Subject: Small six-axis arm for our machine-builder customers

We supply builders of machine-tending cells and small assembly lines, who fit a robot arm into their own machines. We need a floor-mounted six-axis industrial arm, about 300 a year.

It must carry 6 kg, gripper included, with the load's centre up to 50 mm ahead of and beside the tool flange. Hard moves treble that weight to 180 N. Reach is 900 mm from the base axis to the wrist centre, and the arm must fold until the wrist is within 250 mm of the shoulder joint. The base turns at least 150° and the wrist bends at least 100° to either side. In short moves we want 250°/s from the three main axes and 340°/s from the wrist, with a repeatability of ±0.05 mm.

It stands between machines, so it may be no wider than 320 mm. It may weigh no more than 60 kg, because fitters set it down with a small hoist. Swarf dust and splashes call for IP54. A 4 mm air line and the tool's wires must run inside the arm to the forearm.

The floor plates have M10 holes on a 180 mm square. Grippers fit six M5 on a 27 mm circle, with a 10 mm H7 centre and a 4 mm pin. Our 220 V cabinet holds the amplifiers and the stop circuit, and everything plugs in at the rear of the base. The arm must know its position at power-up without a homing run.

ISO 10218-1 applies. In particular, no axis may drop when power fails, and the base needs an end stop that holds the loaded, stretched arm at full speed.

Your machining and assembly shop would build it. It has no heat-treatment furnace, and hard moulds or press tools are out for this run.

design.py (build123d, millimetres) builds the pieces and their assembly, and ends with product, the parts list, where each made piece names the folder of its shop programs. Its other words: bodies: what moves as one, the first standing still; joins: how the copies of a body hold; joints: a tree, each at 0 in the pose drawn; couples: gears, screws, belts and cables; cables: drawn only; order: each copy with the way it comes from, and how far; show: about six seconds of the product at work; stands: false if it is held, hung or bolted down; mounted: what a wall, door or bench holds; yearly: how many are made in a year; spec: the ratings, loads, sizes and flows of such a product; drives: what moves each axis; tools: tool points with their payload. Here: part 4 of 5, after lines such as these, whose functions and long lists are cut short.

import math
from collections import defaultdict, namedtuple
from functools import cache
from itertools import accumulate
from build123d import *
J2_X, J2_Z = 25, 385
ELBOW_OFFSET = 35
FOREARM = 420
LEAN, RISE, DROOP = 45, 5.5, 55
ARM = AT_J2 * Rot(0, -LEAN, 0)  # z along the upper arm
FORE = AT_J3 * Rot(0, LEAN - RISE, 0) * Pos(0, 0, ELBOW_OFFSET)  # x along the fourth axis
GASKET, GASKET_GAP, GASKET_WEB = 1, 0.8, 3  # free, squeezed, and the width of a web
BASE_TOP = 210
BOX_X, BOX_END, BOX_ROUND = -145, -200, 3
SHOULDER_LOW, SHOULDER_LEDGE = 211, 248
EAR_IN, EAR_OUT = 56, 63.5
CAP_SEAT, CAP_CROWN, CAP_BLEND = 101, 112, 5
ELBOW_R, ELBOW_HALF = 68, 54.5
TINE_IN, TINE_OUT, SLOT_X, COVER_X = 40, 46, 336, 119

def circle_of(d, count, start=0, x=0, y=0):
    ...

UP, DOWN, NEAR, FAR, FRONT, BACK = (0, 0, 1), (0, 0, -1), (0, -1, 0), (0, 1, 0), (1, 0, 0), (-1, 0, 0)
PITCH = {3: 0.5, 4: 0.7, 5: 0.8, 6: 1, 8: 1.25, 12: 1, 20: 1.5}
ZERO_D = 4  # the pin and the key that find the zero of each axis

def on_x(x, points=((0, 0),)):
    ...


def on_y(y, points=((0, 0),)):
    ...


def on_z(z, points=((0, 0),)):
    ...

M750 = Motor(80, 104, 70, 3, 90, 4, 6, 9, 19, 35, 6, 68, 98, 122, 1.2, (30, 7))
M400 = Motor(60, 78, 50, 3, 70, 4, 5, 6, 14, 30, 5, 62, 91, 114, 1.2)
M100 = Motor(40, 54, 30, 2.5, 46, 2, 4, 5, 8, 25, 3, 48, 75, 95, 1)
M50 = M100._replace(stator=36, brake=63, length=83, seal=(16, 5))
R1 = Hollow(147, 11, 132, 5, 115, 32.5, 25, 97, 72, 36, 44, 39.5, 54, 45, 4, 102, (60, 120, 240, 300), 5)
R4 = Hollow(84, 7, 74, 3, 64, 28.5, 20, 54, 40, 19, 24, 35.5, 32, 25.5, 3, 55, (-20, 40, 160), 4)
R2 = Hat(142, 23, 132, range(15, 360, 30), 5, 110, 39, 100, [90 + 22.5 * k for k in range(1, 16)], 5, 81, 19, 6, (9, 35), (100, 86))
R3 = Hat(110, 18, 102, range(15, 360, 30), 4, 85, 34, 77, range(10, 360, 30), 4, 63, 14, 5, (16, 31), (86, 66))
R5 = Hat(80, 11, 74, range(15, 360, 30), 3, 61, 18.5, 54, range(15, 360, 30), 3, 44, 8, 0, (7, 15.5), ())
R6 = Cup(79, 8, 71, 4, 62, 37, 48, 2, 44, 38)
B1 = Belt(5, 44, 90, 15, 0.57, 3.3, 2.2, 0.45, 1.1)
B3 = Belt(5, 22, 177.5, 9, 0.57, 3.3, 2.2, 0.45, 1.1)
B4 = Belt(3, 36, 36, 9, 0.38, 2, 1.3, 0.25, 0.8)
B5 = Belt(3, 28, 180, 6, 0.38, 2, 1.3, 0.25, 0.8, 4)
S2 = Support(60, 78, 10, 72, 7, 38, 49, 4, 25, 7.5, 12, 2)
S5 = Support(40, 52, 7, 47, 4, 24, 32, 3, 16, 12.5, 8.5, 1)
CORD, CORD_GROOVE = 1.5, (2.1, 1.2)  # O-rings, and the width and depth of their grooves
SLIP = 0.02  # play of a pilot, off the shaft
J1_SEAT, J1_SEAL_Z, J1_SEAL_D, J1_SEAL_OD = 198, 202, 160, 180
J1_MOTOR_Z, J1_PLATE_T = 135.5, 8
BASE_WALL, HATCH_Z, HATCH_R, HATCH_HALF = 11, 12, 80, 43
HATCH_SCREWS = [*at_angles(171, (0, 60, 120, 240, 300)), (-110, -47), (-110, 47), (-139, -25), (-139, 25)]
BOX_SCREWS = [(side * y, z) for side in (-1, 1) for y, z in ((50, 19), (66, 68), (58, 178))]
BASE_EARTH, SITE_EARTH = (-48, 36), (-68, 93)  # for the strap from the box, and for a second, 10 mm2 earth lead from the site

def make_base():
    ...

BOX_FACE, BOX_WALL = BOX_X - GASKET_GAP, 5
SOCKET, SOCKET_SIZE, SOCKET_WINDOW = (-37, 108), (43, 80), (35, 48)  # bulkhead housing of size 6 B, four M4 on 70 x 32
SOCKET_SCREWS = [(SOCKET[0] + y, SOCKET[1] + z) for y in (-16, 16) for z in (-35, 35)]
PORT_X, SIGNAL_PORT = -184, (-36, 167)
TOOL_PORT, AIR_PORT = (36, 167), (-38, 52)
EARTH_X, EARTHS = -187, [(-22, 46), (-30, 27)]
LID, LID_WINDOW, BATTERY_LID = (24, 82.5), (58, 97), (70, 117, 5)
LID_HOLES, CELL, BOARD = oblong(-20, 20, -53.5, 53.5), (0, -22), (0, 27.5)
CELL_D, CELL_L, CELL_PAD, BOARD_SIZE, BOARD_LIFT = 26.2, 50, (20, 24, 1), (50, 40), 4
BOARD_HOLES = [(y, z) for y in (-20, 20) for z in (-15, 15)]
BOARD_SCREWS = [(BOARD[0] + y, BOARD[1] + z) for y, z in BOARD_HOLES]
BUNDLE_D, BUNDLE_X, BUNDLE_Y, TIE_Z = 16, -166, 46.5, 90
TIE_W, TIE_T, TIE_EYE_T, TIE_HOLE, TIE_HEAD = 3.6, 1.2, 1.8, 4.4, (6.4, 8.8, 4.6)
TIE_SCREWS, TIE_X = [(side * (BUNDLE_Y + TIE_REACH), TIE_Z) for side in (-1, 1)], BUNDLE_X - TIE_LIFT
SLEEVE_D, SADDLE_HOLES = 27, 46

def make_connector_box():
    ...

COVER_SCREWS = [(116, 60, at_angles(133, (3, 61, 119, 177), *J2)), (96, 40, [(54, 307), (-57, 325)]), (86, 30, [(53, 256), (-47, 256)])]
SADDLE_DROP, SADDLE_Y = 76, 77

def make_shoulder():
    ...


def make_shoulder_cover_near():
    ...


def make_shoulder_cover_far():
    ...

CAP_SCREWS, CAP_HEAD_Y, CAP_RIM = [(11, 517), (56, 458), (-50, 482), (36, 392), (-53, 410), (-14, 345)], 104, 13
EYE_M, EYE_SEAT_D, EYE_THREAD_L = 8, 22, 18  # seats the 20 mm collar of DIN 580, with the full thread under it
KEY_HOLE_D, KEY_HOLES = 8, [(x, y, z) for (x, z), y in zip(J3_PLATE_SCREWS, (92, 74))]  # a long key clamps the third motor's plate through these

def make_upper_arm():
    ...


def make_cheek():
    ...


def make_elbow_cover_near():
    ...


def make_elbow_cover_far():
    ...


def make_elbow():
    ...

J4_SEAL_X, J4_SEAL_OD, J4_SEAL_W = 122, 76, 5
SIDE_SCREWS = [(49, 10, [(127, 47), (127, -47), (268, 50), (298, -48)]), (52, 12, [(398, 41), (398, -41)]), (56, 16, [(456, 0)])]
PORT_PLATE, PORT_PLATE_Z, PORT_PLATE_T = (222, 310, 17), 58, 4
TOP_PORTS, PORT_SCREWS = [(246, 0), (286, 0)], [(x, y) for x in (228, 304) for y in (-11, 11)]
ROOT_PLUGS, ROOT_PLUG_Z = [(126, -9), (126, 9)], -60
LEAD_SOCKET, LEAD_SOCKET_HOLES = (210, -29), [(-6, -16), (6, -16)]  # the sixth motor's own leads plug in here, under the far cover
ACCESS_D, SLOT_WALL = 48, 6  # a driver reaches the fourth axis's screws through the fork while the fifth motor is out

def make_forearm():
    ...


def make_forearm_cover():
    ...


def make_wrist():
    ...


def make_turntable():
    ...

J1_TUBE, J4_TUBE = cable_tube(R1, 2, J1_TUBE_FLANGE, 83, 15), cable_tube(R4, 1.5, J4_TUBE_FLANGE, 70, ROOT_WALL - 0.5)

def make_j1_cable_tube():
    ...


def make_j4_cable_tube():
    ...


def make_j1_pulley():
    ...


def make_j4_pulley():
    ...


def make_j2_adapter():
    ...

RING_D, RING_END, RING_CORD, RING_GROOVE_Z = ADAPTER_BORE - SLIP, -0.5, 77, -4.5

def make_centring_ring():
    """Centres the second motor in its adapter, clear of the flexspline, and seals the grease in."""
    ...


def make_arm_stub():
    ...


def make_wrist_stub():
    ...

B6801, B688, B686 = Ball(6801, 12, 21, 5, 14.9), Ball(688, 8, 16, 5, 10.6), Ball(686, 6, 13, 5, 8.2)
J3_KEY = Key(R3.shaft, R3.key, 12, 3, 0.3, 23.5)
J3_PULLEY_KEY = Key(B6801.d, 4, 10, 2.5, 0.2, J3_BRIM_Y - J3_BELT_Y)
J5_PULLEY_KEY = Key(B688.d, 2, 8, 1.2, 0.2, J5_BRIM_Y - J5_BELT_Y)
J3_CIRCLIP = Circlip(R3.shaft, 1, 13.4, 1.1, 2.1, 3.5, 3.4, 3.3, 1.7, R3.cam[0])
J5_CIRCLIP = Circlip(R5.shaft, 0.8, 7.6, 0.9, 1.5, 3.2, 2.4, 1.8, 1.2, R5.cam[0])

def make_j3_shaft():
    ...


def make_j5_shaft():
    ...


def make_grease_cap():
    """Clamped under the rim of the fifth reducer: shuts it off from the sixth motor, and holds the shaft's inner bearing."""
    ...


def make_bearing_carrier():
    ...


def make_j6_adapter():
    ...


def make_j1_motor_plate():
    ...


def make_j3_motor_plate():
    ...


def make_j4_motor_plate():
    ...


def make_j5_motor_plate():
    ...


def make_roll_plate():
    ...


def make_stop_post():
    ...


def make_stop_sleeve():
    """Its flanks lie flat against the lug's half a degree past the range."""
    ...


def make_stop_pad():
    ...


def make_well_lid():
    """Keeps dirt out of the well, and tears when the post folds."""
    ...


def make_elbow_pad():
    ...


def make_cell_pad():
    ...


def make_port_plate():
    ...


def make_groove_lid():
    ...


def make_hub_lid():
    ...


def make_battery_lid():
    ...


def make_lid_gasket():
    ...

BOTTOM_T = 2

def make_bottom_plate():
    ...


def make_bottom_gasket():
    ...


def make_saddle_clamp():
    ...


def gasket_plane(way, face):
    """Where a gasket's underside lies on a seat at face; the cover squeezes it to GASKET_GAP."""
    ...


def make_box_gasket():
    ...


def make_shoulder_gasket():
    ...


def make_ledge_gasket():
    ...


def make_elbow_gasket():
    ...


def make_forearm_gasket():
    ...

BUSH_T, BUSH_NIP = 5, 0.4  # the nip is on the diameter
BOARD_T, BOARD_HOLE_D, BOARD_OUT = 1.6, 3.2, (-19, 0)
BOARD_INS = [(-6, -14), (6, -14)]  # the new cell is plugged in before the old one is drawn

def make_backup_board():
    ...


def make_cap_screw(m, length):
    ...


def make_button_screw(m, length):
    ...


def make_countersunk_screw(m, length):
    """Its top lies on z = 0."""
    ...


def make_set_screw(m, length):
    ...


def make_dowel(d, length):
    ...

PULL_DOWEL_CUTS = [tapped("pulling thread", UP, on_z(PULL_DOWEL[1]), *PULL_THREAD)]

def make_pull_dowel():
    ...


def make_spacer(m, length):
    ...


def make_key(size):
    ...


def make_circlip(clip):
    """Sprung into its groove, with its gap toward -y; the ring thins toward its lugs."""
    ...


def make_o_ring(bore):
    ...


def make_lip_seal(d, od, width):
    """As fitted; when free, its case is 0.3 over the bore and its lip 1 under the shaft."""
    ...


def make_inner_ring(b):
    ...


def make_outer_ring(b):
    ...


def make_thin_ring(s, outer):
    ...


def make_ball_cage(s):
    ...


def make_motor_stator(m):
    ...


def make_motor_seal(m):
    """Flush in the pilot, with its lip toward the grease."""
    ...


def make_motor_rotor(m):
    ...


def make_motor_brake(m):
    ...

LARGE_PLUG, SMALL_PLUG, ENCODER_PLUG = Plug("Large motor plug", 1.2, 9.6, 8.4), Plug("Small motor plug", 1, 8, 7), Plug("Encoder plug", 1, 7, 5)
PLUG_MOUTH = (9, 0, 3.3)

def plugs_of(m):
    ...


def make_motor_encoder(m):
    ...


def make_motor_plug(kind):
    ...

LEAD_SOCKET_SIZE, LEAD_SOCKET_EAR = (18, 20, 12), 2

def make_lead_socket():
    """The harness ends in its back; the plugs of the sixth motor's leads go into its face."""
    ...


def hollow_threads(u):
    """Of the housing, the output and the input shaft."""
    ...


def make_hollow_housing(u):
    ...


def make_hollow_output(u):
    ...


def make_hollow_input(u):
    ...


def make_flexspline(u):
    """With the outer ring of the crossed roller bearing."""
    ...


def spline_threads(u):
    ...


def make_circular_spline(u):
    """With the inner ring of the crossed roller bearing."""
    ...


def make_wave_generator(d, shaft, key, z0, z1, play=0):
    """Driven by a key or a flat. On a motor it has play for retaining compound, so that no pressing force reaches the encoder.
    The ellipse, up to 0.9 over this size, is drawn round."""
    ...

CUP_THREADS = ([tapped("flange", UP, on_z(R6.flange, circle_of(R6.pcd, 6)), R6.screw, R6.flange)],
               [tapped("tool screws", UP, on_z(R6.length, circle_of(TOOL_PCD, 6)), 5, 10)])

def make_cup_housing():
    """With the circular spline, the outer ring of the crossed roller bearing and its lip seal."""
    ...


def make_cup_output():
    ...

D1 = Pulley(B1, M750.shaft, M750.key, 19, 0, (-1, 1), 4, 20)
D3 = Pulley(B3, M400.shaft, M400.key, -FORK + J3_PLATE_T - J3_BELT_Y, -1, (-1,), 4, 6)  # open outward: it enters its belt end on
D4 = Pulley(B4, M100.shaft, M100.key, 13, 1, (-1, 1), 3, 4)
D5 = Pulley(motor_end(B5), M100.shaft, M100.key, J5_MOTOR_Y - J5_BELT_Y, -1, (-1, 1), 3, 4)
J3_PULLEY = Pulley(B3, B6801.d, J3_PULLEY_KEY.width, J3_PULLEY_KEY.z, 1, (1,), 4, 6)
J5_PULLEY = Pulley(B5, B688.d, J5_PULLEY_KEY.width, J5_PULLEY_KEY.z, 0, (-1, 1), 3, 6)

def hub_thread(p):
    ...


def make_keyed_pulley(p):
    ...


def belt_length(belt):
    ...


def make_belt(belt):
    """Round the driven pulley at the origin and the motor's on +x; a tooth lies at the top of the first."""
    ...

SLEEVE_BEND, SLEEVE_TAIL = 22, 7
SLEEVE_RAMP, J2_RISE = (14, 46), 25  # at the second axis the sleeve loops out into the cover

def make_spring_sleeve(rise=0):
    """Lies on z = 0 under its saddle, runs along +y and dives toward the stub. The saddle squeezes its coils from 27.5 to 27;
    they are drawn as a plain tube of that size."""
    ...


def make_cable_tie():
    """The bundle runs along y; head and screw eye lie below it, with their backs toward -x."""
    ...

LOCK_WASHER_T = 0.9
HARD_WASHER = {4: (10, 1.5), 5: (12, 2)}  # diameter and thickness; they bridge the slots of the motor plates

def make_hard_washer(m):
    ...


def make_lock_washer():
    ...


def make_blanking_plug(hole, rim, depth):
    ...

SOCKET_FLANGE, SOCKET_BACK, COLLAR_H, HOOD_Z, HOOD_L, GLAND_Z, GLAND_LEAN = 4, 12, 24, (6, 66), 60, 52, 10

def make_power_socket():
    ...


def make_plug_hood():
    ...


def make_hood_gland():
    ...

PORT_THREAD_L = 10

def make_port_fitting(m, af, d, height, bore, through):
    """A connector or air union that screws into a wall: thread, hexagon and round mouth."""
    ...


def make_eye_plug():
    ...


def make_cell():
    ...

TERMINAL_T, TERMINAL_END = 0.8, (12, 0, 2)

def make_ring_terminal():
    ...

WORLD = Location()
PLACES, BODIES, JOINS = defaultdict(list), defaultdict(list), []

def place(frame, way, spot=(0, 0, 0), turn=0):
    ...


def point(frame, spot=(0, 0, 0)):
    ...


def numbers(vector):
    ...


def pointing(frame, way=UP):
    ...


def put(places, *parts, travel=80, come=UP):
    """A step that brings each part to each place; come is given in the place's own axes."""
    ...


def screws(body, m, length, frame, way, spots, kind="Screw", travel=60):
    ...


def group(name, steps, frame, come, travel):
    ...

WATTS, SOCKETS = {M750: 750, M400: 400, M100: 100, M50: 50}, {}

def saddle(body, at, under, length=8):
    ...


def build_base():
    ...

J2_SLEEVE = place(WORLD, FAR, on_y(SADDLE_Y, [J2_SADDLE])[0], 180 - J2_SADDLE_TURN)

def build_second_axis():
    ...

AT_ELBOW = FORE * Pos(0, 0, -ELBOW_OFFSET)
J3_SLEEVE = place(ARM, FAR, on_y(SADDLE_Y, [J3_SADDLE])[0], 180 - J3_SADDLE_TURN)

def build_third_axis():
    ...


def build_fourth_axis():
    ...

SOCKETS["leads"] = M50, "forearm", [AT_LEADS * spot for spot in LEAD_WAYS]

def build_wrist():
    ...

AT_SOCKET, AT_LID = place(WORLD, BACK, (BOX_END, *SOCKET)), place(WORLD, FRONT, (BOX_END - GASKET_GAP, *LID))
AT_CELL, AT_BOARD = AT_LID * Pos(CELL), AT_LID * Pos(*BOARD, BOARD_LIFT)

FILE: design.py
AT_EARTHS = [place(WORLD, FRONT, (EARTH_X, *EARTHS[0]), 90), place(WORLD, FRONT, (EARTH_X, *EARTHS[1])), place(WORLD, BACK, (BOX_X, *BASE_EARTH))]


def earth_point(places):
    return [put(places, ("Ring terminal", "ground")), put([at * Pos(0, 0, TERMINAL_T) for at in places], ("Lock washer", "ground")),
            put([at * Pos(0, 0, TERMINAL_T + LOCK_WASHER_T) for at in places], ("Screw M4x8", "ground"))]


def build_box():
    outward = place(AT_LID, DOWN) * Rot(0, 0, 180)
    box = [put(WORLD, ("Connector box", "ground")),
           put(AT_SOCKET, ("Power socket", "ground")),
           screws("ground", 4, 10, WORLD, BACK, on_x(BOX_END - SOCKET_FLANGE, SOCKET_SCREWS)),
           put(place(WORLD, BACK, (PORT_X, *SIGNAL_PORT)), ("Signal socket", "ground")),
           put(place(WORLD, BACK, (PORT_X, *TOOL_PORT)), ("Tool socket", "ground")),
           put(place(WORLD, BACK, (BOX_END, *AIR_PORT)), ("Air union", "ground")),
           put([place(WORLD, way, (BUNDLE_X, -way[1] * BUNDLE_Y, TIE_Z)) for way in (FAR, NEAR)], ("Cable tie", "ground"), come=FRONT),
           screws("ground", 4, 8, WORLD, FRONT, on_x(TIE_X + TIE_EYE_T, TIE_SCREWS)),
           *earth_point(AT_EARTHS[:2])]
    battery = [put(outward, ("Battery lid", "ground")),
               put([AT_LID * Pos(spot) for spot in BOARD_SCREWS], ("Spacer M3x4", "ground")),
               put(AT_BOARD, ("Backup board", "ground")), screws("ground", 3, 10, AT_BOARD, UP, on_z(BOARD_T, BOARD_HOLES)),
               put(AT_CELL, ("Cell pad", "ground", "Battery lid", "glue")), *saddle("ground", AT_CELL, "Cell", 6)]
    return [*earth_point(AT_EARTHS[2:]), put(Location(gasket_plane(BACK, BOX_X)), ("Box gasket", "ground")), *group("connector box", box, WORLD, BACK, 80),
            screws("ground", 4, 20, WORLD, BACK, on_x(BOX_FACE - 10, BOX_SCREWS)),
            put(outward * Pos(0, 0, -(GASKET + GASKET_GAP) / 2), ("Lid gasket", "ground")), *group("battery lid", battery, WORLD, BACK, 80),
            screws("ground", 4, 12, outward, UP, on_z(BATTERY_LID[2], LID_HOLES), "Button screw"),
            put(AT_SOCKET, ("Plug hood", "ground", "Power socket", "snap"), ("Hood gland", "ground")),
            put(Location(gasket_plane(UP, HATCH_Z - GASKET_GAP)), ("Bottom gasket", "ground"), come=DOWN),
            put(lid := Pos(0, 0, HATCH_Z - GASKET_GAP - BOTTOM_T), ("Bottom plate", "ground"), come=DOWN),
            screws("ground", 4, 12, lid, DOWN, on_z(0, HATCH_SCREWS), "Button screw")]


def build_covers():
    ports = FORE * Pos(0, 0, PORT_PLATE_Z)
    steps = [screws("forearm", 5, 10, FORE, DOWN, on_z(ROOT_PLUG_Z, ROOT_PLUGS)),
             put(ports, ("Port plate", "forearm")), screws("forearm", 3, 10, ports, UP, on_z(PORT_PLATE_T, PORT_SCREWS)),
             *[put(ports * Pos(*spot, PORT_PLATE_T), (name, "forearm")) for spot, name in zip(TOP_PORTS, ("Air union", "Tool socket"))]]
    for side, way, name in ((-1, NEAR, "near"), (1, FAR, "far")):
        def gasket_at(frame, face):
            return frame * Location(gasket_plane(NEAR, -face if way is NEAR else face + GASKET_GAP))

        ledge = Location(gasket_plane(UP, SHOULDER_LEDGE) if way is NEAR else gasket_plane(DOWN, SHOULDER_LEDGE + GASKET_GAP))
        outward, turned_over = (0, 0, -side), FORE * Rot(90 + 90 * side, 0, 0)
        steps += [
            put(ledge, ("Ledge gasket", "shoulder", "Shoulder", "glue"), come=outward, travel=20),
            put(gasket_at(WORLD, EAR_OUT), ("Shoulder gasket", "shoulder"), come=outward, travel=100),
            put(WORLD, (f"Shoulder cover {name}", "shoulder"), come=way, travel=100),
            *[screws("shoulder", 4, length, WORLD, way, on_y(side * y, spots)) for y, length, spots in COVER_SCREWS],
            put(gasket_at(ARM, CAP_SEAT), ("Elbow gasket", "upper arm"), come=outward),
            put(ARM, (f"Elbow cover {name}", "upper arm"), come=way),
            screws("upper arm", 4, 10, ARM, way, on_y(side * CAP_HEAD_Y, CAP_SCREWS), "Button screw"),
            put(turned_over * Location(gasket_plane(NEAR, -TINE_OUT)), ("Forearm gasket", "forearm")),
            put(turned_over, ("Forearm cover", "forearm"), come=NEAR),
            *[screws("forearm", 3, length, turned_over, NEAR, on_y(-y, spots)) for y, length, spots in SIDE_SCREWS],
        ]
    return steps


ORDER = [*build_base(), *build_second_axis(), *build_third_axis(), *build_fourth_axis(), *build_wrist(), *build_box(), *build_covers()]


def copies(name, piece):
    return [at * piece for at in PLACES[name]]


# ---------------------------------------------------------------- harness
# Each bush grips the cables on the link that a joint moves. From there back to the last grip they lie loose and greased, and are laid in
# untwisted at the middle of the joint's range. The plugs' housings go on over their crimped contacts after threading.
ROW, BEND = 2.4, 3.15  # in the arm the cables lie in two rows, this far from the bundle's middle; bend radius in diameters
COLUMNS = {3: -9.2, "tool": -4.4, 5: 0, 6: 4.4, 4: 9.2}
WINDOW_Z, J5_OFFSET = 258.5, 1
ROWS = (ROW, -ROW)  # power and air, then signals
# In the base each row becomes a round bundle, and lies in a loop that takes the first axis's twist and lets the box come off.
LAY = dict(zip((5, 4, 6, "tool", 3, 1, 2), [(0, 0), *circle_of(10.6, 6)]))
LOOP_X, LOOP_Y, LOOP_Z, LOOP_R = 48, (9, 54), 60, 21.2
# In the upper arm the bundle passes in front of the third motor's encoder, and leaves that motor room to be let back.
ARM_WAY = [(0, 40.5, 100), (0, 40.5, 120), (12, 47, 200), (13, 68.5, 260), (23, 71.5, 311)]
# In the elbow the six lines lie in one slack turn behind the motor plate: 530 between the bushes, or 350 degrees a metre at the end of the roll.
J4_LOOP = [(0, ELBOW_HALF, -ELBOW_OFFSET), (0, 34, -ELBOW_OFFSET), (-33, 34, 8), (-37, -15, 38), (54, 49, 34), (54, -38, 36), (-18, -18, 34), (-41, -11, 24),
           (-31, 0, 0), (-8, 0, 0)]
J4_LAY = [(12, -48), (33, -24), (54, 0)]  # x, and how far the bundle is turned there on its way into the fourth axis
J4_LAY_R = 4.2  # it passes the tube as a ring
# The fourth motor's leads lie in a loop under it, so that it is plugged and unplugged outside the elbow.
J4_SERVICE = [(36, 35.4, -64), (14, 35, -84), (-36, 35, -74), (-36, -2, -74), (-10, -2, -74)]
LEAD_DIP = (272, 306, -26)  # x, x and y of the loop in which the sixth motor's leads take the fifth axis's twist


def cable_d(axis, b):
    return 5 if axis in (1, 2, 3) and b > 0 else 4


def in_j1(axis, b):
    """Where a cable passes the first axis's bore."""
    return (1.1 * b, -7.5) if axis == 2 else (COLUMNS[axis], 1 - b)


def in_j4(axis, b):
    """Where a cable passes the fourth axis's bore."""
    return tuple(Vector(-b, -COLUMNS[axis]).normalized() * J4_LAY_R)[:2]


def cable_bush(d, rows):
    """A rubber bush with an undersize hole for each (place, diameter) cable; a slot joins those of a row. Its knife slit isn't drawn."""
    with BuildPart() as bush:
        with BuildSketch():
            Circle(d / 2)
            for row in rows:
                for spot, size in row:
                    with Locations(spot):
                        Circle((size - BUSH_NIP) / 2, mode=Mode.SUBTRACT)
                SlotArc(Edge.make_line(row[0][0], row[-1][0]), 2, mode=Mode.SUBTRACT)
        extrude(amount=BUSH_T)
    return bush.part


def make_j1_cable_bush():
    rows = [[(axis, b) for axis in COLUMNS] for b in ROWS] + [[(2, b) for b in ROWS]]
    return cable_bush(J1_TUBE[0][0] + BUSH_NIP, [[(in_j1(*line), cable_d(*line)) for line in row] for row in rows])


def stub_bush(axes):
    return cable_bush(S2.bore + BUSH_NIP, [[((-COLUMNS[axis], -b), cable_d(axis, b)) for axis in axes] for b in ROWS])


def make_j2_cable_bush():
    return stub_bush(COLUMNS)


def make_j3_cable_bush():
    return stub_bush(("tool", 5, 6, 4))


def make_j4_cable_bush():
    with BuildPart() as bush:
        with BuildSketch():
            Circle(16)
            Circle(J4_LAY_R, mode=Mode.SUBTRACT)
            with Locations(*[in_j4(axis, b) for axis in ("tool", 5, 6) for b in ROWS]):
                Circle((cable_d(6, ROW) - BUSH_NIP) / 2, mode=Mode.SUBTRACT)
        extrude(amount=BUSH_T)
    return bush.part


def make_j5_cable_bush():
    return cable_bush(S5.bore + BUSH_NIP, [[((J5_OFFSET, b), cable_d(6, b)) for b in ROWS]])


def cable(d, finish, corners):
    """A cable through (body, frame, spot) corners, each rounded with the least radius or with a fourth item."""
    spots = [point(frame, spot) for _, frame, spot, *_ in corners]
    ways = [(b - a).normalized() for a, b in zip(spots, spots[1:])]
    through = [(corners[0][0], spots[0], ways[0])]
    for (body, _, _, *radius), spot, before, after in zip(corners[1:], spots[1:], ways, ways[1:]):
        r, half = max([BEND * d, *radius]), math.radians(before.get_angle(after)) / 2
        middle = [(body, spot + (after - before).normalized() * r * (1 / math.cos(half) - 1), (before + after).normalized())] * (half > 0.4)
        through += [(body, spot - before * r * math.tan(half), before), *middle, (body, spot + after * r * math.tan(half), after)]
    through.append((corners[-1][0], spots[-1], ways[-1]))
    return {"d": d, "finish": finish, "through": [[body, numbers(spot), numbers(way)] for body, spot, way in through]}


def run(body, frame, *spots):
    return [(body, frame, spot[:3], *spot[3:]) for spot in spots]


def in_bundle(body, frame, middle, offset, radius):
    """The corners of a cable that keeps its place in a bundle; offset is where it starts, beside the first corner of the bundle's middle."""
    middle, offset = [Vector(p) for p in middle], Vector(offset)
    ways, spots = [(b - a).normalized() for a, b in zip(middle, middle[1:])], [tuple(middle[0] + offset)]
    for corner, before, after in zip(middle[1:], ways, ways[1:]):
        shift = offset.dot(after) / (1 + before.dot(after))
        spots.append((*(corner + offset - before * shift), radius - offset.dot((after - before * before.dot(after)).normalized())))
        offset -= (before + after) * shift
    return run(body, frame, *spots, tuple(middle[-1] + offset))


def into_plug(axis, row, straight):
    m, body, sockets = SOCKETS[axis]
    mouth = Vector(PLUG_MOUTH) * plugs_of(m)[row < 0].size
    return run(body, sockets[row < 0], tuple(mouth + Vector(straight, 0, 0)), tuple(mouth))


POWER_PINS, SIGNAL_PINS = Pos(BOX_END + SOCKET_BACK, *SOCKET), Pos(PORT_X + PORT_THREAD_L, *SIGNAL_PORT)


def from_socket(at, straight, y=0, z=0):
    return run("ground", at, (0, y, z), (straight, y, z))

def up_the_base(axis, b):
    """From a socket through the tie, past the first motor, round the loop and up the hollow shaft."""
    side, (near, wide) = -1 if b > 0 or axis == 2 else 1, LOOP_Y
    loop = [(0, near, 85), (0, near, LOOP_Z), (LOOP_X, near, LOOP_Z), (LOOP_X, wide, LOOP_Z), (BUNDLE_X, BUNDLE_Y, LOOP_Z), (BUNDLE_X, BUNDLE_Y, 119)]
    end = [(point(POWER_PINS).X, -BUNDLE_Y, 119)] if side < 0 else [point(SIGNAL_PINS, (x, 0, 2.5)) for x in (26, 0)]
    way = in_bundle("ground", WORLD, [(x, side * y, z) for x, y, z in loop] + end, LAY[1 if b < 0 and axis in (2, "tool") else axis], LOOP_R)[::-1]
    if axis == "tool" and b > 0:
        way = from_socket(Pos(BOX_END + PORT_THREAD_L, *AIR_PORT), 8) + way[2:]
    elif axis == "tool":
        way = from_socket(Pos(PORT_X + PORT_THREAD_L, *TOOL_PORT), 18) + way[2:]
    elif (axis, b) == (2, -ROW):
        x, y, _ = way[2][2]
        way = from_socket(SIGNAL_PINS, 17, -3.5, -6.5) + run("ground", WORLD, (x, y + 7, 118), (x, y, TIE_Z + 5)) + way[2:]
    return way + run("ground", WORLD, (*in_j1(axis, b), J1_MOTOR_Z))


def route(axis, b):
    """The corners of one cable; b is its row."""
    if axis == 1:
        slack = from_socket(POWER_PINS, 14, 10, 12) + run("ground", WORLD, (-150, -34, 132)) if b > 0 else from_socket(SIGNAL_PINS, 12, 1, -4.5)
        return slack + into_plug(1, b, 95 if b > 0 else 30)
    way = up_the_base(axis, b)
    if axis == 2:
        return way + run("shoulder", WORLD, (*in_j1(2, b), WINDOW_Z), (J2_X - 5 + 3 * b, -80, WINDOW_Z)) + into_plug(2, b, 20)
    a, middle, groove = COLUMNS[axis], SLEEVE_D / 2, 46.4 - 0.95 * b
    way += run("shoulder", WORLD, (*in_j1(axis, b), WINDOW_Z + b, 18.2 + b)) + run("shoulder", J2_SLEEVE, (-a, b + a / 3 - 58, middle - b, 20 - b))
    arch = [(0, 0, middle), (0, SLEEVE_RAMP[0], middle), (0, SLEEVE_RAMP[1], middle + J2_RISE), (0, SADDLE_DROP, middle + J2_RISE), (0, SADDLE_DROP, 0)]
    way += in_bundle("shoulder", J2_SLEEVE, arch, (-a, 0, -b), SLEEVE_BEND)[1:-1]
    way += run("upper arm", J2_SLEEVE, (-a, SADDLE_DROP - b, groove - SADDLE_Y, (15 if axis == 3 else 18.2) + b))
    way += run("upper arm", ARM, (a, groove, 40), (a, groove, 67 + b / 4), (a, 40.5 - b, 79 + b / 4), (a, 40.5 - b, 120 - b / 2))
    if axis == 3:
        return way + run("upper arm", ARM, (a - 2 * b, -25 - b, 190 - b)) + into_plug(3, b, 18)
    ramp = [point(ARM.inverse() * J3_SLEEVE, spot) for spot in ((0, -32, -3), (0, -11, middle), (0, 0, middle))]
    way += in_bundle("upper arm", ARM, ARM_WAY + ramp, (a, -b, 0), LOOP_R)[2:-1]
    way += run("upper arm", J3_SLEEVE, (-a, SADDLE_DROP - b, middle - b, SLEEVE_BEND - b))
    offset = point(AT_ELBOW.inverse() * J3_SLEEVE, (-a, SADDLE_DROP - b, -SADDLE_Y))
    if axis == 4:
        pair = point(FORE.inverse() * J3_SLEEVE, (-a, SADDLE_DROP, -SADDLE_Y))
        loop = [pair + (0, y, 0) for y in (ELBOW_HALF, J4_SERVICE[0][1])] + J4_SERVICE
        way += in_bundle("elbow", FORE, loop, offset - pair - (0, 0, ELBOW_OFFSET), 15.2)[1:]
        return way + run("elbow", FORE, (30 + b, -2 - b, -72 - 1.5 * b), (41 - 1.5 * b, 36, -67 - b)) + into_plug(4, b, 56 - 1.5 * b)
    way += in_bundle("elbow", FORE, J4_LOOP, offset, 17.7)[1:]
    way += run("elbow", FORE, *[tuple(Vector(x, *in_j4(axis, b)).rotate(Axis.X, turn)) for x, turn in J4_LAY])
    way += run("forearm", FORE, (158, *in_j4(axis, b)))
    if axis == 5:
        return way + into_plug(5, b, 20)
    if axis == "tool":
        port = TOP_PORTS[b < 0]
        return way + run("forearm", FORE, (205, -b, 29 + b), (*port, 29 + b), (*port, PORT_PLATE_Z + PORT_PLATE_T - PORT_THREAD_L))
    return way + run("forearm", SOCKETS["leads"][2][b < 0], (0, 0, -45 - b), (0, 0, -LEAD_SOCKET_EAR - LEAD_SOCKET_SIZE[2]))


def sixth_lead(b):
    """The corners of one of the sixth motor's own leads, from its plug in the forearm to that on the motor."""
    (rear, front, depth), start = LEAD_DIP, into_plug("leads", b, 25)[::-1]
    top = TINE_OUT + LEAD_SOCKET_EAR + PLUG_MOUTH[2]
    dip = [(x, y, LEAD_SOCKET[1] - b) for x, y in ((rear, top), (rear, depth), (front, depth))]
    way = start + run("forearm", FORE, *dip, (front, 57, -b), (FOREARM + J5_OFFSET, 57, -b))
    return way + run("wrist", FORE, (FOREARM + J5_OFFSET, 23.3, -b)) + into_plug(6, b, 2)[1:]


def harness():
    cables = [cable(cable_d(axis, b), "orange rubber" if b > 0 else "green rubber", route(axis, b)) for axis in range(1, 7) for b in ROWS]
    cables += [cable(4, "blue plastic", route("tool", ROW)), cable(4, "grey rubber", route("tool", -ROW))]
    cables += [cable(cable_d(6, b), "orange rubber" if b > 0 else "green rubber", sixth_lead(b)) for b in ROWS]
    cell_top = AT_CELL * Pos(0, CELL_L / 2, 23)
    for side, finish in ((1.25, "red plastic"), (-1.25, "black plastic")):
        into, out = AT_BOARD * Pos(BOARD_INS[0]) * Pos(-side, 0, BOARD_T), AT_BOARD * Pos(BOARD_OUT) * Pos(0, -side, BOARD_T)
        cables.append(cable(1.4, finish, run("ground", cell_top, (-side, 0, 0), (-side, 4, 0)) + run("ground", into, (0, 0, 17), (0, 0, 0))))
        slack = run("ground", out, (0, 0, 0), (0, 0, 14 - side), (0, -50, 14 - side), (-14, -50, 14 - side), (-16, 25, 20 - side))  # lets the lid come out
        cables.append(cable(1.4, finish, slack + from_socket(SIGNAL_PINS, 6.5, 6 - 0.7 * side, -6 - 0.7 * side)[::-1]))
    lead, box, base = (run("ground", at, TERMINAL_END, (x, 0, 2)) for at, x in zip(AT_EARTHS, (18, 62, 80)))
    earths = lead + run("ground", AT_EARTHS[0], (27, 0, 13)) + from_socket(POWER_PINS, 14, 10, -19)[::-1], box + base[::-1]
    return cables + [cable(3.4, "yellow plastic", corners) for corners in earths]


if __name__ == "__main__":
    assembly = Compound(children=[
        *copies("Base", make_base()),  # Base
        *copies("J1 pulley", make_j1_pulley()),  # J1 pulley
        *copies("J1 motor plate", make_j1_motor_plate()),  # J1 motor plate
        *copies("J1 cable tube", make_j1_cable_tube()),  # J1 cable tube
        *copies("Turntable", make_turntable()),  # Turntable
        *copies("J1 cable bush", make_j1_cable_bush()),  # J1 cable bush
        *copies("Shoulder", make_shoulder()),  # Shoulder
        *copies("Stop post", make_stop_post()),  # Stop post
        *copies("Well lid", make_well_lid()),  # Well lid
        *copies("Stop sleeve", make_stop_sleeve()),  # Stop sleeve
        *copies("Stop pad", make_stop_pad()),  # Stop pad
        *copies("Elbow pad", make_elbow_pad()),  # Elbow pad
        *copies("J2 adapter", make_j2_adapter()),  # J2 adapter
        *copies("Upper arm", make_upper_arm()),  # Upper arm
        *copies("Groove lid", make_groove_lid()),  # Groove lid
        *copies("Hub lid", make_hub_lid()),  # Hub lid
        *copies("Centring ring", make_centring_ring()),  # Centring ring
        *copies("Arm stub", make_arm_stub()),  # Arm stub
        *copies("J2 cable bush", make_j2_cable_bush()),  # J2 cable bush
        *copies("J3 cable bush", make_j3_cable_bush()),  # J3 cable bush
        *copies("Spring sleeve", make_spring_sleeve()),  # Spring sleeve
        *copies("Long spring sleeve", make_spring_sleeve(J2_RISE)),  # Long spring sleeve
        *copies("Saddle clamp", make_saddle_clamp()),  # Saddle clamp
        *copies("J3 shaft", make_j3_shaft()),  # J3 shaft
        *copies("Cheek", make_cheek()),  # Cheek
        *copies("J3 motor plate", make_j3_motor_plate()),  # J3 motor plate
        *copies("Elbow", make_elbow()),  # Elbow
        *copies("Key", make_key(J3_KEY)),  # Key
        *copies("Key 4x10", make_key(J3_PULLEY_KEY)),  # Key 4x10
        *copies("Key 2x8", make_key(J5_PULLEY_KEY)),  # Key 2x8
        *copies("Circlip 14", make_circlip(J3_CIRCLIP)),  # Circlip 14
        *copies("Circlip 8", make_circlip(J5_CIRCLIP)),  # Circlip 8
        *copies("J3 pulley", make_keyed_pulley(J3_PULLEY)),  # J3 pulley
        *copies("Roll plate", make_roll_plate()),  # Roll plate
        *copies("J4 pulley", make_j4_pulley()),  # J4 pulley
        *copies("J4 motor plate", make_j4_motor_plate()),  # J4 motor plate
        *copies("J4 cable tube", make_j4_cable_tube()),  # J4 cable tube
        *copies("Forearm", make_forearm()),  # Forearm
        *copies("J4 cable bush", make_j4_cable_bush()),  # J4 cable bush
        *copies("J5 motor plate", make_j5_motor_plate()),  # J5 motor plate
        *copies("J5 shaft", make_j5_shaft()),  # J5 shaft
        *copies("J6 adapter", make_j6_adapter()),  # J6 adapter
        *copies("Wrist", make_wrist()),  # Wrist
        *copies("Grease cap", make_grease_cap()),  # Grease cap
        *copies("Bearing carrier", make_bearing_carrier()),  # Bearing carrier
        *copies("J5 pulley", make_keyed_pulley(J5_PULLEY)),  # J5 pulley
        *copies("Wrist stub", make_wrist_stub()),  # Wrist stub
        *copies("J5 cable bush", make_j5_cable_bush()),  # J5 cable bush
        *copies("Connector box", make_connector_box()),  # Connector box
        *copies("Power socket", make_power_socket()),  # Power socket
        *copies("Backup board", make_backup_board()),  # Backup board
        *copies("Battery lid", make_battery_lid()),  # Battery lid
        *copies("Lid gasket", make_lid_gasket()),  # Lid gasket
        *copies("Cell", make_cell()),  # Cell
        *copies("Cell pad", make_cell_pad()),  # Cell pad
        *copies("Ring terminal", make_ring_terminal()),  # Ring terminal
        *copies("Lock washer", make_lock_washer()),  # Lock washer
        *copies("Hard washer M4", make_hard_washer(4)),  # Hard washer M4
        *copies("Hard washer M5", make_hard_washer(5)),  # Hard washer M5
        *copies("Cable tie", make_cable_tie()),  # Cable tie
        *copies("Box gasket", make_box_gasket()),  # Box gasket
        *copies("Plug hood", make_plug_hood()),  # Plug hood
        *copies("Hood gland", make_hood_gland()),  # Hood gland
        *copies("Bottom gasket", make_bottom_gasket()),  # Bottom gasket
        *copies("Bottom plate", make_bottom_plate()),  # Bottom plate
        *copies("Port plate", make_port_plate()),  # Port plate
        *copies("Ledge gasket", make_ledge_gasket()),  # Ledge gasket
        *copies("Shoulder gasket", make_shoulder_gasket()),  # Shoulder gasket
        *copies("Shoulder cover near", make_shoulder_cover_near()),  # Shoulder cover near
        *copies("Elbow gasket", make_elbow_gasket()),  # Elbow gasket
        *copies("Elbow cover near", make_elbow_cover_near()),  # Elbow cover near
        *copies("Forearm gasket", make_forearm_gasket()),  # Forearm gasket
        *copies("Forearm cover", make_forearm_cover()),  # Forearm cover
        *copies("Shoulder cover far", make_shoulder_cover_far()),  # Shoulder cover far
        *copies("Elbow cover far", make_elbow_cover_far()),  # Elbow cover far
        *copies("Motor 750 W stator", make_motor_stator(M750)),  # Motor 750 W stator
        *copies("Motor 750 W rotor", make_motor_rotor(M750)),  # Motor 750 W rotor
        *copies("Motor 750 W brake", make_motor_brake(M750)),  # Motor 750 W brake
        *copies("Motor 750 W encoder", make_motor_encoder(M750)),  # Motor 750 W encoder
        *copies("Motor 750 W seal", make_motor_seal(M750)),  # Motor 750 W seal
        *copies("Motor 400 W stator", make_motor_stator(M400)),  # Motor 400 W stator
        *copies("Motor 400 W rotor", make_motor_rotor(M400)),  # Motor 400 W rotor
        *copies("Motor 400 W brake", make_motor_brake(M400)),  # Motor 400 W brake
        *copies("Motor 400 W encoder", make_motor_encoder(M400)),  # Motor 400 W encoder
        *copies("Motor 100 W stator", make_motor_stator(M100)),  # Motor 100 W stator
        *copies("Motor 100 W rotor", make_motor_rotor(M100)),  # Motor 100 W rotor
        *copies("Motor 100 W brake", make_motor_brake(M100)),  # Motor 100 W brake
        *copies("Motor 100 W encoder", make_motor_encoder(M100)),  # Motor 100 W encoder
        *copies("Motor 50 W stator", make_motor_stator(M50)),  # Motor 50 W stator
        *copies("Motor 50 W rotor", make_motor_rotor(M50)),  # Motor 50 W rotor
        *copies("Motor 50 W brake", make_motor_brake(M50)),  # Motor 50 W brake
        *copies("Motor 50 W encoder", make_motor_encoder(M50)),  # Motor 50 W encoder
        *copies("Motor 50 W seal", make_motor_seal(M50)),  # Motor 50 W seal
        *copies("J1 reducer housing", make_hollow_housing(R1)),  # J1 reducer housing
        *copies("J1 reducer output", make_hollow_output(R1)),  # J1 reducer output
        *copies("J1 reducer input", make_hollow_input(R1)),  # J1 reducer input
        *copies("J4 reducer housing", make_hollow_housing(R4)),  # J4 reducer housing
        *copies("J4 reducer output", make_hollow_output(R4)),  # J4 reducer output
        *copies("J4 reducer input", make_hollow_input(R4)),  # J4 reducer input
        *copies("J2 flexspline", make_flexspline(R2)),  # J2 flexspline
        *copies("J2 circular spline", make_circular_spline(R2)),  # J2 circular spline
        *copies("J2 wave generator", make_wave_generator(R2.teeth_d, R2.shaft, R2.key, *R2.cam, play=SLIP)),  # J2 wave generator
        *copies("J3 flexspline", make_flexspline(R3)),  # J3 flexspline
        *copies("J3 circular spline", make_circular_spline(R3)),  # J3 circular spline
        *copies("J3 wave generator", make_wave_generator(R3.teeth_d, R3.shaft, R3.key, *R3.cam)),  # J3 wave generator
        *copies("J5 flexspline", make_flexspline(R5)),  # J5 flexspline
        *copies("J5 circular spline", make_circular_spline(R5)),  # J5 circular spline
        *copies("J5 wave generator", make_wave_generator(R5.teeth_d, R5.shaft, R5.key, *R5.cam)),  # J5 wave generator
        *copies("J1 motor pulley", make_keyed_pulley(D1)),  # J1 motor pulley
        *copies("J1 belt", make_belt(B1)),  # J1 belt
        *copies("J3 motor pulley", make_keyed_pulley(D3)),  # J3 motor pulley
        *copies("J3 belt", make_belt(B3)),  # J3 belt
        *copies("J4 motor pulley", make_keyed_pulley(D4)),  # J4 motor pulley
        *copies("J4 belt", make_belt(B4)),  # J4 belt
        *copies("J5 motor pulley", make_keyed_pulley(D5)),  # J5 motor pulley
        *copies("J5 belt", make_belt(B5)),  # J5 belt
        *copies("Bearing 6801 inner ring", make_inner_ring(B6801)),  # Bearing 6801 inner ring
        *copies("Bearing 6801 outer ring", make_outer_ring(B6801)),  # Bearing 6801 outer ring
        *copies("Bearing 688 inner ring", make_inner_ring(B688)),  # Bearing 688 inner ring
        *copies("Bearing 688 outer ring", make_outer_ring(B688)),  # Bearing 688 outer ring
        *copies("Bearing 686 inner ring", make_inner_ring(B686)),  # Bearing 686 inner ring
        *copies("Bearing 686 outer ring", make_outer_ring(B686)),  # Bearing 686 outer ring
        *copies("Bearing 60x78 outer ring", make_thin_ring(S2, outer=True)),  # Bearing 60x78 outer ring
        *copies("Bearing 60x78 inner ring", make_thin_ring(S2, outer=False)),  # Bearing 60x78 inner ring
        *copies("Bearing 60x78 balls", make_ball_cage(S2)),  # Bearing 60x78 balls
        *copies("Bearing 40x52 outer ring", make_thin_ring(S5, outer=True)),  # Bearing 40x52 outer ring
        *copies("Bearing 40x52 inner ring", make_thin_ring(S5, outer=False)),  # Bearing 40x52 inner ring
        *copies("Bearing 40x52 balls", make_ball_cage(S5)),  # Bearing 40x52 balls
        *copies("J6 reducer housing", make_cup_housing()),  # J6 reducer housing
        *copies("J6 reducer output", make_cup_output()),  # J6 reducer output
        *copies("J6 wave generator", make_wave_generator(R6.teeth_d, M50.shaft, M50.key, -4, 7, play=SLIP)),  # J6 wave generator
        *copies("Seal 160x180", make_lip_seal(J1_SEAL_D, J1_SEAL_OD, BASE_TOP - J1_SEAL_Z)),  # Seal 160x180
        *copies("Seal 60x72", make_lip_seal(S2.d, S2.seal_od, S2.seal_w)),  # Seal 60x72
        *copies("Seal 40x47", make_lip_seal(S5.d, S5.seal_od, S5.seal_w)),  # Seal 40x47
        *copies("Seal 64x76", make_lip_seal(R4.body, J4_SEAL_OD, J4_SEAL_W)),  # Seal 64x76
        *copies("Access plug", make_blanking_plug(ACCESS_D, ACCESS_D + 6, SLOT_WALL)),  # Access plug
        *copies("Key plug", make_blanking_plug(KEY_HOLE_D, KEY_HOLE_D + 3, 5)),  # Key plug
        *copies("Eye plug", make_eye_plug()),  # Eye plug
        *copies("Zero plug", make_blanking_plug(ZERO_D, ZERO_D + 2.5, 5)),  # Zero plug
        *copies("Large motor plug", make_motor_plug(LARGE_PLUG)),  # Large motor plug
        *copies("Small motor plug", make_motor_plug(SMALL_PLUG)),  # Small motor plug
        *copies("Encoder plug", make_motor_plug(ENCODER_PLUG)),  # Encoder plug
        *copies("Lead socket", make_lead_socket()),  # Lead socket
        *copies("Signal socket", make_port_fitting(20, af=23, d=24, height=24, bore=17, through=False)),  # Signal socket
        *copies("Tool socket", make_port_fitting(12, af=18, d=14, height=9, bore=8, through=False)),  # Tool socket
        *copies("Air union", make_port_fitting(12, af=18, d=14, height=7, bore=4, through=True)),  # Air union
        *copies("Screw M3x10", make_cap_screw(3, 10)),  # Screw M3x10
        *copies("Screw M3x12", make_cap_screw(3, 12)),  # Screw M3x12
        *copies("Screw M3x16", make_cap_screw(3, 16)),  # Screw M3x16
        *copies("Screw M3x20", make_cap_screw(3, 20)),  # Screw M3x20
        *copies("Screw M4x6", make_cap_screw(4, 6)),  # Screw M4x6
        *copies("Screw M4x8", make_cap_screw(4, 8)),  # Screw M4x8
        *copies("Screw M4x10", make_cap_screw(4, 10)),  # Screw M4x10
        *copies("Screw M4x14", make_cap_screw(4, 14)),  # Screw M4x14
        *copies("Screw M4x16", make_cap_screw(4, 16)),  # Screw M4x16
        *copies("Screw M4x18", make_cap_screw(4, 18)),  # Screw M4x18
        *copies("Screw M4x20", make_cap_screw(4, 20)),  # Screw M4x20
        *copies("Screw M4x25", make_cap_screw(4, 25)),  # Screw M4x25
        *copies("Screw M4x30", make_cap_screw(4, 30)),  # Screw M4x30
        *copies("Screw M4x35", make_cap_screw(4, 35)),  # Screw M4x35
        *copies("Screw M4x40", make_cap_screw(4, 40)),  # Screw M4x40
        *copies("Screw M4x60", make_cap_screw(4, 60)),  # Screw M4x60
        *copies("Screw M5x10", make_cap_screw(5, 10)),  # Screw M5x10
        *copies("Screw M5x12", make_cap_screw(5, 12)),  # Screw M5x12
        *copies("Screw M5x16", make_cap_screw(5, 16)),  # Screw M5x16
        *copies("Screw M5x20", make_cap_screw(5, 20)),  # Screw M5x20
        *copies("Screw M5x25", make_cap_screw(5, 25)),  # Screw M5x25
        *copies("Screw M5x30", make_cap_screw(5, 30)),  # Screw M5x30
        *copies("Screw M5x40", make_cap_screw(5, 40)),  # Screw M5x40
        *copies("Screw M6x16", make_cap_screw(6, 16)),  # Screw M6x16
        *copies("Screw M6x20", make_cap_screw(6, 20)),  # Screw M6x20
        *copies("Screw M6x25", make_cap_screw(6, 25)),  # Screw M6x25
        *copies("Screw M6x40", make_cap_screw(6, 40)),  # Screw M6x40
        *copies("Countersunk screw M8x30", make_countersunk_screw(8, 30)),  # Countersunk screw M8x30
        *copies("Button screw M3x8", make_button_screw(3, 8)),  # Button screw M3x8
        *copies("Button screw M4x10", make_button_screw(4, 10)),  # Button screw M4x10
        *copies("Button screw M4x12", make_button_screw(4, 12)),  # Button screw M4x12
        *copies("Button screw M4x20", make_button_screw(4, 20)),  # Button screw M4x20
        *copies("Set screw M3x4", make_set_screw(3, 4)),  # Set screw M3x4
        *copies("Set screw M3x6", make_set_screw(3, 6)),  # Set screw M3x6
        *copies("Set screw M4x6", make_set_screw(4, 6)),  # Set screw M4x6
        *copies("Set screw M4x20", make_set_screw(4, 20)),  # Set screw M4x20
        *copies("Set screw M5x25", make_set_screw(5, 25)),  # Set screw M5x25
        *copies("Dowel 3x8", make_dowel(3, 8)),  # Dowel 3x8
        *copies("Dowel 4x10", make_dowel(4, 10)),  # Dowel 4x10
        *copies("Dowel 6x14", make_dowel(6, 14)),  # Dowel 6x14
        *copies("Pull dowel 6x24", make_pull_dowel()),  # Pull dowel 6x24
        *copies("Spacer M3x4", make_spacer(3, 4)),  # Spacer M3x4
        *copies("Spacer M4x20", make_spacer(4, 20)),  # Spacer M4x20
        *copies("Spacer M5x22", make_spacer(5, 22)),  # Spacer M5x22
        *copies("O-ring 66", make_o_ring(66)),  # O-ring 66
        *copies("O-ring 77", make_o_ring(77)),  # O-ring 77
        *copies("O-ring 86", make_o_ring(86)),  # O-ring 86
        *copies("O-ring 100", make_o_ring(100)),  # O-ring 100
    ])

# ---------------------------------------------------------------- the product
WHITE, BLACK = "white paint", "#28282a paint"
CAST, LIGHT, SHEET, PLATE, STEEL, NITRILE = "aluminium A356", "aluminium 6061-T6", "steel DC01", "mild steel S235", "steel C45", "rubber NBR"
MADE = [
    (CAST, BLACK, ["Base", "Connector box"]),
    (CAST, WHITE, ["Shoulder", "Shoulder cover near", "Shoulder cover far", "Upper arm", "Cheek", "Elbow cover near", "Elbow cover far", "Elbow", "Forearm",
                   "Forearm cover", "Wrist"]),
    (LIGHT, WHITE, ["Roll plate", "Port plate"]),
    (LIGHT, BLACK, ["Battery lid"]),
    ("aluminium 7075-T6", "aluminium", ["Turntable", "J1 pulley", "J4 pulley", "Bearing carrier", "J6 adapter", "Centring ring", "Grease cap"]),
    (STEEL, "blackened steel", ["J2 adapter", "Arm stub", "Wrist stub", "J3 shaft", "J5 shaft"]),
    ("structural steel S355", "blackened steel", ["Stop post"]),
    (PLATE, "blackened steel", ["J1 motor plate", "J3 motor plate", "J4 motor plate", "J5 motor plate"]),
    (SHEET, "zinc steel", ["Bottom plate", "Saddle clamp", "Groove lid", "Hub lid"]),
    ("acetal (POM)", "white plastic", ["J1 cable tube", "J4 cable tube"]),
    (NITRILE, "black rubber", ["Bottom gasket", "Box gasket", "Lid gasket", "Cell pad", "Stop sleeve", "Well lid", *(f"J{axis} cable bush" for axis in range(1, 6))]),
    (NITRILE, "light grey rubber", ["Shoulder gasket", "Ledge gasket", "Elbow gasket", "Forearm gasket", "Stop pad", "Elbow pad"]),
    ("FR4", "green plastic", ["Backup board"]),
]


def threads(cuts):
    return [{"male": False, "d": c.d, "pitch": PITCH[c.d], "from": list(s), "to": numbers(Vector(s) - Vector(c.way) * c.depth)} for c in cuts for s in c.spots]


def bought(name, material, finish, grams, cuts=(), **more):
    return {"bought": name, "material": material, "finish": finish, "grams": grams, **({"threads": threads(cuts)} if cuts else {}), **more}


def screwed_in(m):
    return [{"male": True, "d": m, "pitch": PITCH[m], "from": [0, 0, 0], "to": [0, 0, -PORT_THREAD_L]}]

def bought_pieces():
    standards = {"Screw": "ISO4762", "Button screw": "ISO7380", "Countersunk screw": "ISO10642", "Set screw": "ISO4026", "Dowel": "ISO2338"}
    pieces = {name: {"bought": f"{standards[kind]} {size}"} for name in PLACES for kind, _, size in [name.rpartition(" ")] if kind in standards}
    for m, torque, amps, grams in ((M750, 2.39, 4, (1450, 600, 550, 100, 5)), (M400, 1.27, 2.6, (780, 300, 350, 70)), (M100, 0.32, 1.1, (260, 90, 160, 40)),
                                   (M50, 0.16, 1.1, (170, 65, 160, 40, 1))):
        name = (f"AC servo motor {WATTS[m]} W, 220 V, {amps} A, {torque} N m, 3000 rpm rated, 6000 rpm at most, {m.side} mm flange, "
                f"with {'oil seal, ' if m.seal else ''}24 V brake and 17 bit absolute encoder")
        parts = (("stator", "aluminium", "black paint"), ("rotor", "steel", "bright steel"), ("brake", "steel", "dark grey paint"), ("encoder", "pbt", "red plastic"),
                 ("seal", "rubber", "black rubber"))
        pieces |= {f"Motor {WATTS[m]} W {part}": bought(name, material, finish, g) for (part, material, finish), g in zip(parts, grams)}
    hollow, hat = ("reducer housing", "reducer output", "reducer input"), ("flexspline", "circular spline", "wave generator")
    for axis, name, parts, grams, cuts in (
            (1, "hollow unit 32 with rear threads, 80 to 1, 118 N m, bore 36", hollow, (3060, 900, 400), hollow_threads(R1)),
            (2, "high-torque hat unit 32 with crossed roller bearing, 100 to 1, 178 N m", hat, (1300, 1200, 450), ((), spline_threads(R2), ())),
            (3, "high-torque hat unit 25 with crossed roller bearing, 80 to 1, 82 N m", hat, (580, 600, 200), ((), spline_threads(R3), ())),
            (4, "hollow unit 17 with rear threads, 80 to 1, 22 N m, bore 19", hollow, (680, 200, 90), hollow_threads(R4)),
            (5, "flat hat unit 17 with crossed roller bearing, 100 to 1, 16 N m, 37 peak", hat, (200, 170, 55), ((), spline_threads(R5), ())),
            (6, "housed cup unit 17 with sealed crossed roller bearing and pin hole, 50 to 1, 16 N m", (*hollow[:2], hat[2]), (440, 190, 50), (*CUP_THREADS, ()))):
        pieces |= {f"J{axis} {part}": bought(f"strain wave reducer, {name}", "alloy steel", "bright steel", g, c) for part, g, c in zip(parts, grams, cuts)}
    for name, p, grams in (("J1 motor", D1, 155), ("J3 motor", D3, 33), ("J4 motor", D4, 28), ("J5 motor", D5, 18), ("J3", J3_PULLEY, 30), ("J5", J5_PULLEY, 11)):
        pieces[f"{name} pulley"] = bought(f"timing pulley HTD {p.belt.pitch}M, {p.belt.teeth} teeth, {p.belt.width} mm belt, bore {p.bore}, keyway {p.key}",
                                          "aluminium 6061", "aluminium", grams, hub_thread(p))
    for axis, belt, grams in ((1, B1, 21), (3, B3, 14), (4, B4, 4), (5, B5, 7)):
        pieces[f"J{axis} belt"] = bought(f"timing belt round-tooth {belt.pitch} mm, {belt.width} wide, endless, {belt_length(belt)} long", "rubber", "black rubber",
                                         grams, flexible=True)
    for name, key, grams in (("Key", J3_KEY, 2.1), ("Key 4x10", J3_PULLEY_KEY, 1.1), ("Key 2x8", J5_PULLEY_KEY, 0.2)):
        pieces[name] = bought(f"parallel key DIN6885 A {key.width} x {key.width} x {key.length}, steel C45", STEEL, "bright steel", grams)
    for clip, grams in ((J3_CIRCLIP, 0.65), (J5_CIRCLIP, 0.24)):
        pieces[f"Circlip {clip.shaft}"] = bought(f"shaft circlip DIN 471 {clip.shaft} x {clip.t}, groove {clip.groove_d} x {clip.groove_w}", "spring steel",
                                                 "blackened spring steel", grams, flexible=True)
    for ring in ("outer ring", "inner ring"):
        pieces |= {f"Bearing {b.name} {ring}": {"bought": f"BEARING {b.name}"} for b in (B6801, B688, B686)}
    for s, grams in ((S2, (49, 43, 12)), (S5, (16, 14, 3))):
        pieces |= {f"Bearing {s.d}x{s.od} {part}": bought(f"thin section bearing {s.d} x {s.od} x {s.width}, radial, sealed, clearance C3", "bearing steel", "ground steel", g)
                   for part, g in zip(("outer ring", "inner ring", "balls"), grams)}
    for d, od, width, grams in ((J1_SEAL_D, J1_SEAL_OD, BASE_TOP - J1_SEAL_Z, 75), (S2.d, S2.seal_od, S2.seal_w, 16),
                                (R4.body, J4_SEAL_OD, J4_SEAL_W, 12), (S5.d, S5.seal_od, S5.seal_w, 4)):
        pieces[f"Seal {d}x{od}"] = bought(f"rotary shaft seal {d} x {od} x {width}, type A, nbr", "rubber", "black rubber", grams)
    return pieces | {f"O-ring {bore}": {"bought": f"ORING {bore}x{CORD}"} for bore in (RING_CORD, *R2.o_rings, *R3.o_rings)} | {
        "Pull dowel 6x24": bought("hardened dowel pin with M4 pulling thread, ISO 8735 A, 6 m6 x 24", "hardened steel", "ground steel", 4.6, PULL_DOWEL_CUTS),
        **{f"Hard washer M{m}": bought(f"hardened thick washer M{m}, {m + 0.3} x {d} x {t}, 45 HRC", "hardened steel", "blackened steel", grams)
           for (m, (d, t)), grams in zip(HARD_WASHER.items(), (0.75, 1.4))},
        "Spacer M5x22": bought("steel round spacer M5 x 22, plain, outside 10", "steel", "zinc steel", 10),
        "Spacer M4x20": bought("steel round spacer M4 x 20, plain, outside 8", "steel", "zinc steel", 5),
        "Spacer M3x4": bought("steel round spacer M3 x 4, plain, outside 6", "steel", "zinc steel", 0.6),
        "Large motor plug": bought("keyed angled servo plug for power and brake, 6 crimp poles, 250 V, 5 A, 15 A peak", "pbt", "black plastic", 8),
        "Small motor plug": bought("keyed angled servo plug for power and brake, 6 crimp poles, 250 V, 2 A, 5 A peak", "pbt", "black plastic", 3),
        "Encoder plug": bought("keyed angled encoder plug, shielded, 6 crimp poles, 30 V, 0.5 A", "pbt", "grey plastic", 3),
        "Lead socket": bought("flanged twin socket for a keyed servo plug (250 V, 2 A, 5 A peak) and an encoder plug, 2 x 6 shrouded crimp poles", "pbt", "black plastic", 7),
        "Spring sleeve": bought("coiled spring cable guard, 27.5 outside, 25.5 inside, 100 long", "spring steel", "bright steel", 45, flexible=True),
        "Long spring sleeve": bought("coiled spring cable guard, 27.5 outside, 25.5 inside, 105 long", "spring steel", "bright steel", 48, flexible=True),
        "Cable tie": bought(f"nylon screw-mount tie 3.6 x 150 for M4, 180 N, closed round a {BUNDLE_D} mm bundle", "pa66", "white plastic", 0.8),
        "Lock washer": bought("spring lock washer M4, DIN 127 B, 4.1 x 7.6 x 0.9", "zinc steel", "zinc steel", 0.2),
        "Access plug": bought("rubber blanking plug for a 48 mm hole", "rubber", "light grey rubber", 8),
        "Key plug": bought("rubber blanking plug for an 8 mm hole", "rubber", "light grey rubber", 0.4),
        "Eye plug": bought("nylon threaded blanking plug M8 x 10, low head, hexagon socket", "pa66", "black plastic", 0.7, threads=screwed_in(EYE_M)),
        "Zero plug": bought("rubber blanking plug for a 4 mm hole", "rubber", "light grey rubber", 0.2),
        "Power socket": bought("heavy-duty rectangular panel connector size 6 B, 250 V, 24 poles of 10 A and earth, die-cast housing", "aluminium", BLACK, 150),
        **{name: bought("latching side-entry plug hood size 6 B, 250 V, 24 poles of 10 A and earth, die-cast, with EMC cable gland", "aluminium", BLACK, grams)
           for name, grams in (("Plug hood", 190), ("Hood gland", 35))},
        "Signal socket": bought("circular panel connector M20 x 1.5, shielded, 17 pins, 30 V, 2 A", "brass", BLACK, 45, threads=screwed_in(20)),
        "Tool socket": bought("circular panel connector M12 x 1, 8 pins, 30 V, 2 A", "brass", BLACK, 14, threads=screwed_in(12)),
        "Air union": bought("push-in bulkhead union M12 x 1, 4 mm tube, 10 bar", "brass", BLACK, 12, threads=screwed_in(12)),
        "Cell": bought("lithium thionyl chloride primary cell ER26500, 3.6 V, sleeved, with leads", "steel", "purple plastic", 55),
        "Ring terminal": bought("crimp ring terminal M4, bare, 1.5-2.5 mm2", "copper", "tin", 0.7),
    }


def hinge(name, on, moves, frame, way, travel=None):
    return {"name": name, "type": "hinge", "on": on, "moves": moves, "at": numbers(point(frame)), "axis": pointing(frame, way), **({"range": travel} if travel else {})}


LINKS = ["ground", "shoulder", "upper arm", "elbow", "forearm", "wrist", "flange"]
J3_POSE = 90 + LEAN - RISE
# frame, direction, range from the pose, ratio, motor and its copy, rated and peak torque, speed, the reducer's input and the part that it meshes with
Joint = namedtuple("Joint", "frame way travel ratio motor copy rated peak speed wave mesh")
